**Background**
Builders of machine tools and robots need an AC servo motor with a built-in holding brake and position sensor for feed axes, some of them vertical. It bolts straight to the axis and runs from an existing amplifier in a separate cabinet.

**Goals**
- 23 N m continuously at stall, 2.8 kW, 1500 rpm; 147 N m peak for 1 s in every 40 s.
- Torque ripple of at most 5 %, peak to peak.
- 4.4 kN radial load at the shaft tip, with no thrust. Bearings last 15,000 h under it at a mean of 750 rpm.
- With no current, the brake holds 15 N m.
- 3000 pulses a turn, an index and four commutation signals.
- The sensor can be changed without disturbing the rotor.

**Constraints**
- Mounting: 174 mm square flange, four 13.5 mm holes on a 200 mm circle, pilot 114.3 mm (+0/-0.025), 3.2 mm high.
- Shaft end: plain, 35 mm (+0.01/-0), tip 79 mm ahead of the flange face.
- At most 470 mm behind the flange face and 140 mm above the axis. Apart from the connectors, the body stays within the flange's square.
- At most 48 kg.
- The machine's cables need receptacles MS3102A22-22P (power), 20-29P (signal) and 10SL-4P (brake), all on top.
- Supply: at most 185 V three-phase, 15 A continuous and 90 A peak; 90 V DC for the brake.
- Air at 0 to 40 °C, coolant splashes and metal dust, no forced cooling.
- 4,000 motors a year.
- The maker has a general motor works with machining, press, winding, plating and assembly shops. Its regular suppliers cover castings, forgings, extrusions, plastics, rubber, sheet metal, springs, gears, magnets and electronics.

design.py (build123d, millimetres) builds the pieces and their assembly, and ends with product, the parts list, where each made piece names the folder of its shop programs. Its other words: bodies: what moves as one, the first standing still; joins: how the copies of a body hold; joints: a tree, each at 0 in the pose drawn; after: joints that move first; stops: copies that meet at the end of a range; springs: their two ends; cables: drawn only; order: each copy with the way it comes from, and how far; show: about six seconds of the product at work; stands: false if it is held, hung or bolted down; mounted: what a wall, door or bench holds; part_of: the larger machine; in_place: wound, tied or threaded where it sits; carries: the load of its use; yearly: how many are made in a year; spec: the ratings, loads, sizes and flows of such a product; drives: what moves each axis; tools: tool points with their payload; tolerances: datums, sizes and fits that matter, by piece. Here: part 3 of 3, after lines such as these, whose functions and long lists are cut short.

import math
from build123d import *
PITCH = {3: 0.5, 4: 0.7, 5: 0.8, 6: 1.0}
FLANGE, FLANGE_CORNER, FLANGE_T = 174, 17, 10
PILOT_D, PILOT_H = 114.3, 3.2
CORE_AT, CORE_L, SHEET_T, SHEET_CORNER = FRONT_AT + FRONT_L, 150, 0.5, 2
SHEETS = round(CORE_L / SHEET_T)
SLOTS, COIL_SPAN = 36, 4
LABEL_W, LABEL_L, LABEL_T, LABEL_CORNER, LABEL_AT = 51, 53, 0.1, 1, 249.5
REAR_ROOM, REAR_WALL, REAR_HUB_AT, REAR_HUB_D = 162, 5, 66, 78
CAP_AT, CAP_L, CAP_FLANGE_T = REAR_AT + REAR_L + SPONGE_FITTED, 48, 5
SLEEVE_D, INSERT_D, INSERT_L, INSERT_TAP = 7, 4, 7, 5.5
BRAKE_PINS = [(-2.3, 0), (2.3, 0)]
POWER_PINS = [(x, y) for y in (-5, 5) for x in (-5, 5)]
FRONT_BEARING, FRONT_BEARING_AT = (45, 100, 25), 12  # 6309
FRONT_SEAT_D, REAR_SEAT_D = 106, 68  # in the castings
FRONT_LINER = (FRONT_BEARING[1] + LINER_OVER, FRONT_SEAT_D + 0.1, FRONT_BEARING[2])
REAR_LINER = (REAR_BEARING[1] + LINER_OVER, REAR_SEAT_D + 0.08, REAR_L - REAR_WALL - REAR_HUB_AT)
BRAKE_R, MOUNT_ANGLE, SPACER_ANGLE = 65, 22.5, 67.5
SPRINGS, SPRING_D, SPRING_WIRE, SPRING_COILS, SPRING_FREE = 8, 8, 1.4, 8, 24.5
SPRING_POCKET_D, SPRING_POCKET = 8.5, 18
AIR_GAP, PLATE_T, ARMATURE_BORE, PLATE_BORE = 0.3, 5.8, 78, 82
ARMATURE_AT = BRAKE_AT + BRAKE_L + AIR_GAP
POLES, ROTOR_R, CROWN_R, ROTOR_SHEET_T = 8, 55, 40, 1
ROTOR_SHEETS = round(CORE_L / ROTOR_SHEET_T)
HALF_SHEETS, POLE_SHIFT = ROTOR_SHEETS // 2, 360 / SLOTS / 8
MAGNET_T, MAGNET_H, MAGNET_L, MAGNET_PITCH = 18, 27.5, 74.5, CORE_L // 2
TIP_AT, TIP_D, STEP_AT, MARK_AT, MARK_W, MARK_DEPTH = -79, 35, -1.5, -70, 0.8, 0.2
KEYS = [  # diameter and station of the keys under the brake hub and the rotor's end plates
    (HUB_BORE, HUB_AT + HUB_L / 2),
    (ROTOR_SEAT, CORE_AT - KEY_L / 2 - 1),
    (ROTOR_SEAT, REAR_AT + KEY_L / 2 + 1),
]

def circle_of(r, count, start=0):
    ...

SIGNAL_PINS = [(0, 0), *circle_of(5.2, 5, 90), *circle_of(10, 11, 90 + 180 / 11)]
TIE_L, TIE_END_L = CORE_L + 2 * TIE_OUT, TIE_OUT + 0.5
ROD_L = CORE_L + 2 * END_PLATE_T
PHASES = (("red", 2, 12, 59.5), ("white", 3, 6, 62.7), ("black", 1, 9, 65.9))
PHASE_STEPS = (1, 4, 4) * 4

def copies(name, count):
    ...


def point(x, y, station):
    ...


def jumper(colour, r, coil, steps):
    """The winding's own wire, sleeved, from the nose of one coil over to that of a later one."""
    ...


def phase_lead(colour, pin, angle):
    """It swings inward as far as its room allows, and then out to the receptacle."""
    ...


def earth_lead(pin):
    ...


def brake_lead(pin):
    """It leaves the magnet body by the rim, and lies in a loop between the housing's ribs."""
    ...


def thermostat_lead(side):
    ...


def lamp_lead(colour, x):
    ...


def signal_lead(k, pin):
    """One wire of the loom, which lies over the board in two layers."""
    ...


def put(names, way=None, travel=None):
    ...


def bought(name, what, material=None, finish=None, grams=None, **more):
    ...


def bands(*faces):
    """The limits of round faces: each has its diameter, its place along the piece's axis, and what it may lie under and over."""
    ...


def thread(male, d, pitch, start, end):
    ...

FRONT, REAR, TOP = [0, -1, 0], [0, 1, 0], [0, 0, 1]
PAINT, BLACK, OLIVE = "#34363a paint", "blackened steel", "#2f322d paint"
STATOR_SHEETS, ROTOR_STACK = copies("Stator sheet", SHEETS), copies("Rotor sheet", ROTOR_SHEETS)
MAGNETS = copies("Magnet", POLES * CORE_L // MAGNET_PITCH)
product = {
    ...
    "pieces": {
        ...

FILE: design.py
        **bought("Lock washer M3", "serrated safety washer S3, 3.2 x 5.5 x 0.45", "spring steel", BLACK, 0.05),
        **bought("Lock washer M4", "serrated safety washer S4, 4.3 x 7 x 0.5", "spring steel", BLACK, 0.1),
        **bought("Lock washer M5", "serrated safety washer S5, 5.3 x 9 x 0.6", "spring steel", BLACK, 0.2),
        **bought("Cap insert", "knurled closed-end heat-set insert M3, 4 x 7", "brass", "brass", 0.4, threads=thread(False, 3, PITCH[3], 0, -INSERT_TAP)),
        **bought("Cap sleeve", "knurled compression limiter for M5, 5.5 x 7 x 6", "brass", "brass", 0.8),
    },
    "bodies": {
        "frame": ["Brake housing-1"],
        "rotor": [
            "Shaft-1", *copies("Rotor end plate", 2), *ROTOR_STACK, *copies("Rotor rod", POLES), *MAGNETS, "Rotor nut-1", *copies("Key", len(KEYS)),
            "Front bearing inner ring-1", "Rear bearing inner ring-1", "Support ring-1", "Bearing circlip-1", "Brake hub-1", "Hub circlip-1",
            "Dowel-1", *copies("Encoder bearing inner ring", 2), "Encoder circlip-1", "Disc hub-1", "Code disc-1", "Lock washer M5-9", "Disc screw-1",
            "Brake disc-1", *copies("Brake lining", 2),  # these float on the spline, and leave the counter plate when freed
        ],
        "armature": ["Armature-1"],
    },
    "joins": [
        # The sheets are bonded by their varnish, and the impregnation cements the winding in its slots
        *[[a, b, "glue"] for stack in (STATOR_SHEETS, ROTOR_STACK) for a, b in zip(stack, stack[1:])],
        *[[liner, STATOR_SHEETS[SHEETS // 2], "glue"] for liner in copies("Slot liner", SLOTS)],
        *[[f"Coil-{k + 1}", f"Slot liner-{(k + COIL_SPAN // 2) % SLOTS + 1}", "glue"] for k in range(SLOTS)],
        *[[f"Coil-{k + 1}", f"Layer separator-{(k + COIL_SPAN // 2) % SLOTS + 1}", "glue"] for k in range(SLOTS)],
        *[[f"Coil-{k + 1}", f"Slot wedge-{(k - COIL_SPAN // 2) % SLOTS + 1}", "glue"] for k in range(SLOTS)],
        *[[tape, "Coil-1", "glue"] for tape in copies("Phase tape", 2) + copies("End turn tape", 2)],
        ["Thermostat-1", "Thermostat sleeve-1", "glue"],
        ["Thermostat sleeve-1", "Coil-1", "glue"],  # laced on, then varnished
        ["Rating label-1", STATOR_SHEETS[round((LABEL_AT - CORE_AT) / SHEET_T)], "glue"],
        ["Label film-1", "Rating label-1", "glue"],
        *[[magnet, ROTOR_STACK[round((k // POLES + 0.5) * MAGNET_PITCH / ROTOR_SHEET_T)], "glue"] for k, magnet in enumerate(MAGNETS)],
        *[[rod, "Rotor end plate-1", "press"] for rod in copies("Rotor rod", POLES)],
        *[[rod, ROTOR_STACK[ROTOR_SHEETS // 2], "glue"] for rod in copies("Rotor rod", POLES)],
        # The end plates slide on cold. Keys and nut carry them, and retaining compound takes up the play
        *[[plate, "Shaft-1", "glue"] for plate in copies("Rotor end plate", 2)],
        *[[rod, "Rotor end plate-2", "glue"] for rod in copies("Rotor rod", POLES)],
        ["Front bearing liner-1", "Brake housing-1", "press"],
        ["Rear bearing liner-1", "Rear bracket-1", "press"],
        ["Front bearing inner ring-1", "Shaft-1", "press"],
        ["Rear bearing inner ring-1", "Shaft-1", "press"],
        ["Bearing circlip-1", "Shaft-1", "snap"],
        ["Hub circlip-1", "Shaft-1", "snap"],
        ["Oil seal-1", "Bearing retainer-1", "press"],
        # The retainer and the outside screws go in with locking compound, and the core's and castings' joints with sealant; neither is listed
        ["Brake coil-1", "Magnet body-1", "glue"],
        *[[lining, "Brake disc-1", "glue"] for lining in copies("Brake lining", 2)],
        ["Lamp-1", "Encoder base-1", "glue"],
        ["Mask-1", "Encoder base-1", "glue"],
        ["Dowel-1", "Shaft-1", "press"],
        *[[inner, "Disc hub-1", "press"] for inner in copies("Encoder bearing inner ring", 2)],
        ["Encoder bearing outer ring-2", "Encoder base-1", "glue"],  # against the lip beside the mask, which so fixes the gap
        ["Encoder circlip-1", "Disc hub-1", "snap"],
        ["Code disc-1", "Disc hub-1", "glue"],  # its tracks are centred to 0.005 under a microscope, turning in these bearings, before the cement sets
        *[[f"{name} socket-1", "Encoder board-1", "solder"] for name in ("Signal", "Lamp", "Thermostat")],
        *[[f"{name} plug-1", f"{name} socket-1", "press"] for name in ("Signal", "Lamp", "Thermostat")],
        *[[contact, f"{name} receptacle-1", "press"] for name, pins in (("Brake", BRAKE_PINS), ("Power", POWER_PINS), ("Signal", SIGNAL_PINS)) for contact in copies(f"{name} contact", len(pins))],
        *[["Surge absorber-1", contact, "solder"] for contact in copies("Brake contact", 2)],
        *[[insert, "Cap-1", "press"] for insert in copies("Cap insert", 4) + copies("Cap sleeve", 4)],  # melted in, on their knurls
        ["Grommet-1", "Rear bracket-1", "press"],
    ],
    "joints": [
        {"name": "shaft", "type": "hinge", "on": "frame", "moves": "rotor", "at": point(0, 0, FRONT_BEARING_AT + FRONT_BEARING[2] / 2), "axis": REAR, "after": {"brake": AIR_GAP}},
        {"name": "brake", "type": "slide", "on": "frame", "moves": "armature", "at": point(0, 0, ARMATURE_AT), "axis": FRONT, "range": [0, AIR_GAP]},
    ],

    "stops": [
        {"joint": "brake", "at": AIR_GAP, "between": ["Armature-1", "Magnet body-1"]},
        {"joint": "brake", "at": 0, "between": ["Armature-1", "Brake lining-1"]},
    ],
    # The brake coil's 1000 ampere-turns draw the armature off their 885 N with over 2200 N; hot, on 81 V and over a gap worn to 0.4, with 1200 N.
    "springs": [
        {"copy": f"Brake spring-{k + 1}", "from": ["frame", point(x, y, ARMATURE_AT - AIR_GAP - SPRING_POCKET)], "to": ["armature", point(x, y, ARMATURE_AT)]}
        for k, (x, y) in enumerate(circle_of(BRAKE_R, SPRINGS))
    ],
    # With 96 turns a phase and the magnets at 100 C, 15 A give 23.5 N m and 1500 rpm give 142 V; cold, 2.8 kW take 176 V of the amplifier's 185.
    # The peak takes 90 A, led by 25 degrees. Nine tenths of each magnet then see under 210 kA/m, and only its corners the knee, which is 305 kA/m at 0 C.
    "drives": [{"joint": "shaft", "by": ["Coil-1", "Magnet-1"], "rated": 23, "peak": 147, "speed": 9000, "brake": True}],
    "tools": [{"on": "Shaft-1", "at": point(0, 0, TIP_AT), "payload_kg": 449}],  # the radial load that the tip bears, as a weight
    "carries": [{"on": ["Shaft-1"], "newtons": 4400}],
    # Rails, all from the amplifier's cabinet, which holds their fuses, and whose stop button drops both the amplifier and the brake supply:
    #   three phases, 142 V, 15 A at stall: power receptacle A, B, C -> leads U, V, W of 6 mm2 -> winding -> star point; D -> 6 mm2 -> earth screw
    #     The amplifier's I2t limit allows the peak of 90 A for 1 s in 40 s, which is 14 A rms against the contacts' 46 A.
    #     That second warms the leads by 1 K, the contacts by 4 K, and the winding and its jumpers by 5 K.
    #   90 V DC, 0.45 A: brake receptacle A, B -> two leads -> brake coil, with the varistor across the contacts
    #   5 V DC, 0.2 A with the lines terminated: signal receptacle -> signal loom -> encoder board -> lamp lead -> lamp
    # Back through the signal loom: A, B and Z with their complements from the line driver, C1, C2, C4 and C8 from the
    # comparators, the screen, and the thermostat, whose two double-insulated leads pass the grommet and plug into the board.
    # The leads lie in loops, so that the receptacles lift clear for soldering, and the cap far enough to unplug it.
    "cables": [
        *[phase_lead(colour, POWER_PINS[pin], first * 360 / SLOTS) for colour, pin, first, _ in PHASES],
        *[jumper(colour, r, first + sum(PHASE_STEPS[:k]), steps) for colour, _, first, r in PHASES for k, steps in enumerate(PHASE_STEPS[:-1])],
        *[jumper("blue", r, first - PHASE_STEPS[-1], 3) for _, _, first, r in PHASES[1:]],  # the star point joins the phases' last coils
        earth_lead(POWER_PINS[0]),
        *[brake_lead(pin) for pin in BRAKE_PINS],
        *[thermostat_lead(side) for side in (-1, 1)],
        *[lamp_lead(colour, x) for colour, x in (("red", -1), ("black", 1))],
        *[signal_lead(k, pin) for k, pin in enumerate(sorted(SIGNAL_PINS))],
    ],
    "order": [
        # Stator
        put(STATOR_SHEETS[0]),
        *[put(sheet, REAR, 5) for sheet in STATOR_SHEETS[1:]],
        put(copies("Tie rod", 4), REAR, TIE_L),
        put(copies("Slot liner", SLOTS), REAR, TIE_L),
        # The coils are wound on a former and fed in through the slots' mouths, with the separators between the layers and the wedges behind them
        put(copies("Layer separator", SLOTS), REAR, TIE_L + 5),
        put(copies("Slot wedge", SLOTS), REAR, TIE_L + 5),
        *[{"put": [coil], "in_place": "wound"} for coil in copies("Coil", SLOTS)],
        *[{"put": [tape], "in_place": "threaded"} for tape in copies("Phase tape", 2)],
        *[{"put": [tape], "in_place": "wound"} for tape in copies("End turn tape", 2)],
        {"group": "thermostat", "steps": [put("Thermostat sleeve-1"), put("Thermostat-1", [0, 0, -1], 25)]},
        put("@thermostat", REAR, 10),
        put("Front bracket-1", FRONT, 50),
        put(copies("Front core bolt", 4), FRONT, 50),
        {"group": "rear end", "steps": [
            put("Rear bracket-1"), put("Rear bearing liner-1", FRONT, 100), put("Wave spring-1", FRONT, 100),
            put("Earth lug-1", FRONT, 90), put("Lock washer M5-10", FRONT, 90), put("Earth screw-1", FRONT, 100),
        ]},
        put("@rear end", REAR, 60),
        put(copies("Rear core bolt", 4), REAR, 110),
        put("Grommet-1", REAR, 15),
        # Brake, rotor and front bearing are put together in the open, with the shaft upright
        {"group": "front end", "steps": [
            put("Brake housing-1"),
            put("Front bearing liner-1", FRONT, 50),
            put("Magnet body-1", REAR, 70),
            put("Brake coil-1", REAR, 60),
            put(copies("Lock washer M5", 4), REAR, 50),
            put(copies("Magnet screw", 4), REAR, 80),
            put(copies("Brake spring", SPRINGS), REAR, 60),
            put("Armature-1", REAR, 40),
            put(copies("Brake spacer", 4), REAR, 40),
            put(copies("Brake shim", 4), REAR, 30),
            {"group": "lined disc", "steps": [put("Brake disc-1"), put("Brake lining-1", FRONT, 10), put("Brake lining-2", REAR, 10)]},
            put("@lined disc", REAR, 30),  # on a splined mandrel, until the springs clamp it in the middle
            put("Counter plate-1", REAR, 30),
            put(copies("Lock washer M5", 8)[4:], REAR, 20),
            put(copies("Counter plate screw", 4), REAR, 50),
            {"group": "rotor", "steps": [
                put("Shaft-1"),
                put(["Key-1", "Key-2", "Dowel-1"], TOP, 30),
                {"group": "poles", "steps": [
                    put("Rotor end plate-1"),
                    put(copies("Rotor rod", POLES), REAR, 20),
                    *[put(sheet, REAR, ROD_L) for sheet in ROTOR_STACK[:HALF_SHEETS]],
                    put(MAGNETS[:POLES], REAR, ROD_L),
                    *[put(sheet, REAR, ROD_L) for sheet in ROTOR_STACK[HALF_SHEETS:]],
                    put(MAGNETS[POLES:], REAR, ROD_L),
                ]},
                put("@poles", REAR, 300),
                put("Key-3", TOP, 50),
                put("Rotor end plate-2", REAR, 120),
                put("Rotor nut-1", REAR, 100),
                put(["Rear bearing inner ring-1", "Rear bearing outer ring-1"], REAR, 60),
                put("Brake hub-1", FRONT, 180),
                put("Hub circlip-1", FRONT, 150),
            ]},
            put("@rotor", REAR, 190),
            put("Support ring-1", FRONT, 125),
            put(["Front bearing inner ring-1", "Front bearing outer ring-1"], FRONT, 125),
            put("Bearing circlip-1", FRONT, 100),
            put("Bearing retainer-1", FRONT, 100),
            put("Oil seal-1", FRONT, 95),
        ]},
        # Guide studs in the bolt holes, and a mandrel that is screwed to the tail and runs in the rear bracket's bore, keep the magnets off the stator
        put("@front end", FRONT, 310),
        put(copies("Housing bolt", 4), FRONT, 130),
        # Power and brake connectors
        put(["Brake receptacle gasket-1", "Power receptacle gasket-1"], TOP, 10),
        {"group": "brake connector", "steps": [put(["Brake receptacle-1", *copies("Brake contact", 2)]), put("Surge absorber-1", [0, 0, -1], 15)]},
        put("@brake connector", TOP, 30),
        put(["Power receptacle-1", *copies("Power contact", 4)], TOP, 25),
        put(copies("Receptacle screw", 8), TOP, 35),
        # Encoder
        {"group": "encoder", "steps": [
            put("Encoder base-1"),
            put("Lamp-1", REAR, 25),
            put("Mask-1", REAR, 15),
            put(["Encoder bearing inner ring-2", "Encoder bearing outer ring-2"], FRONT, 20),
            put("Encoder wave spring-1", FRONT, 15),
            put(["Encoder bearing inner ring-1", "Encoder bearing outer ring-1"], FRONT, 15),
            put("Disc hub-1", REAR, 40),
            put("Encoder circlip-1", FRONT, 15),
            put("Code disc-1", REAR, 15),
            put("Leaf spring-1", REAR, 25),
            put(copies("Lock washer M3", 6)[4:], REAR, 20),
            put(copies("Leaf spring screw", 2), REAR, 25),
            {"group": "board", "steps": [put("Encoder board-1"), put(["Signal socket-1", "Lamp socket-1", "Thermostat socket-1"], REAR, 10)]},
            put("@board", REAR, 20),
            put(copies("Lock washer M3", 4), REAR, 15),
            put(copies("Board screw", 4), REAR, 25),
        ]},
        put(copies("Standoff", 2), REAR, 25),
        put("@encoder", REAR, 35),
        put("Lock washer M5-9", REAR, 15),
        put("Disc screw-1", REAR, 25),
        put(copies("Base washer", 2), REAR, 30),
        put(copies("Lock washer M4", 2), REAR, 30),
        put(copies("Base screw", 2), REAR, 45),  # tightened once the tracks are trimmed to the locked rotor
        put(["Signal plug-1", "Lamp plug-1", "Thermostat plug-1"], REAR, 15),  # the signal plug hangs on the cap's loom
        # Cap
        {"group": "cap", "steps": [
            put("Cap-1"), put(copies("Cap sleeve", 4), FRONT, 10), put(copies("Cap insert", 4), TOP, 10), put("Signal receptacle gasket-1", TOP, 10),
            put(["Signal receptacle-1", *copies("Signal contact", len(SIGNAL_PINS))], TOP, 25), put(copies("Signal receptacle screw", 4), TOP, 35),
        ]},
        put("Cap gasket-1", REAR, 45),
        put("@cap", REAR, 50),
        put(copies("Cap screw", 4), REAR, 70),
        put("Rating label-1", TOP, 10),
        put("Label film-1", TOP, 10),
    ],
    "show": [
        {"move": {"brake": AIR_GAP}, "seconds": 0.5},
        {"move": {"shaft": 270}, "seconds": 1.5},
        {"move": {"shaft": 1350}, "seconds": 2, "steady": True},
        {"move": {"shaft": 0}, "seconds": 2},
        {"move": {"brake": 0}, "seconds": 0.5},
    ],
    # The liners' seats are bored under size and the liners ground over size, so that no pair is looser than drawn
    # The pilot and the shaft end have the limits of the 174 servo flange
    "tolerances": {
        "Brake housing": bands((FRONT_SEAT_D, FRONT_BEARING_AT + FRONT_LINER[2] / 2, -0.022, 0), (PILOT_D, -PILOT_H / 2, -0.025, 0)),
        "Front bearing liner": bands((FRONT_LINER[1], FRONT_LINER[2] / 2, 0, 0.015)),
        "Rear bracket": bands((REAR_SEAT_D, REAR_HUB_AT + REAR_LINER[2] / 2, -0.019, 0)),
        "Rear bearing liner": bands((REAR_LINER[1], REAR_LINER[2] / 2, 0, 0.013)),
        "Shaft": bands((TIP_D, (TIP_AT + STEP_AT) / 2, 0, 0.01)),
    },
    "spec": {
        "grams": 42000,
        "size": [FLANGE, CAP_AT + CAP_L - TIP_AT, None],
        "mates": [["Brake housing-1", "PCD 200"]],
        "volts": 142,
        "watts": 2800,
        "loads": [{"on": "Shaft-1", "newtons": 4400, "way": [0, 0, -1], "at": point(0, 0, TIP_AT)}, {"joint": "shaft", "newton_metres": 147}],
    },
}
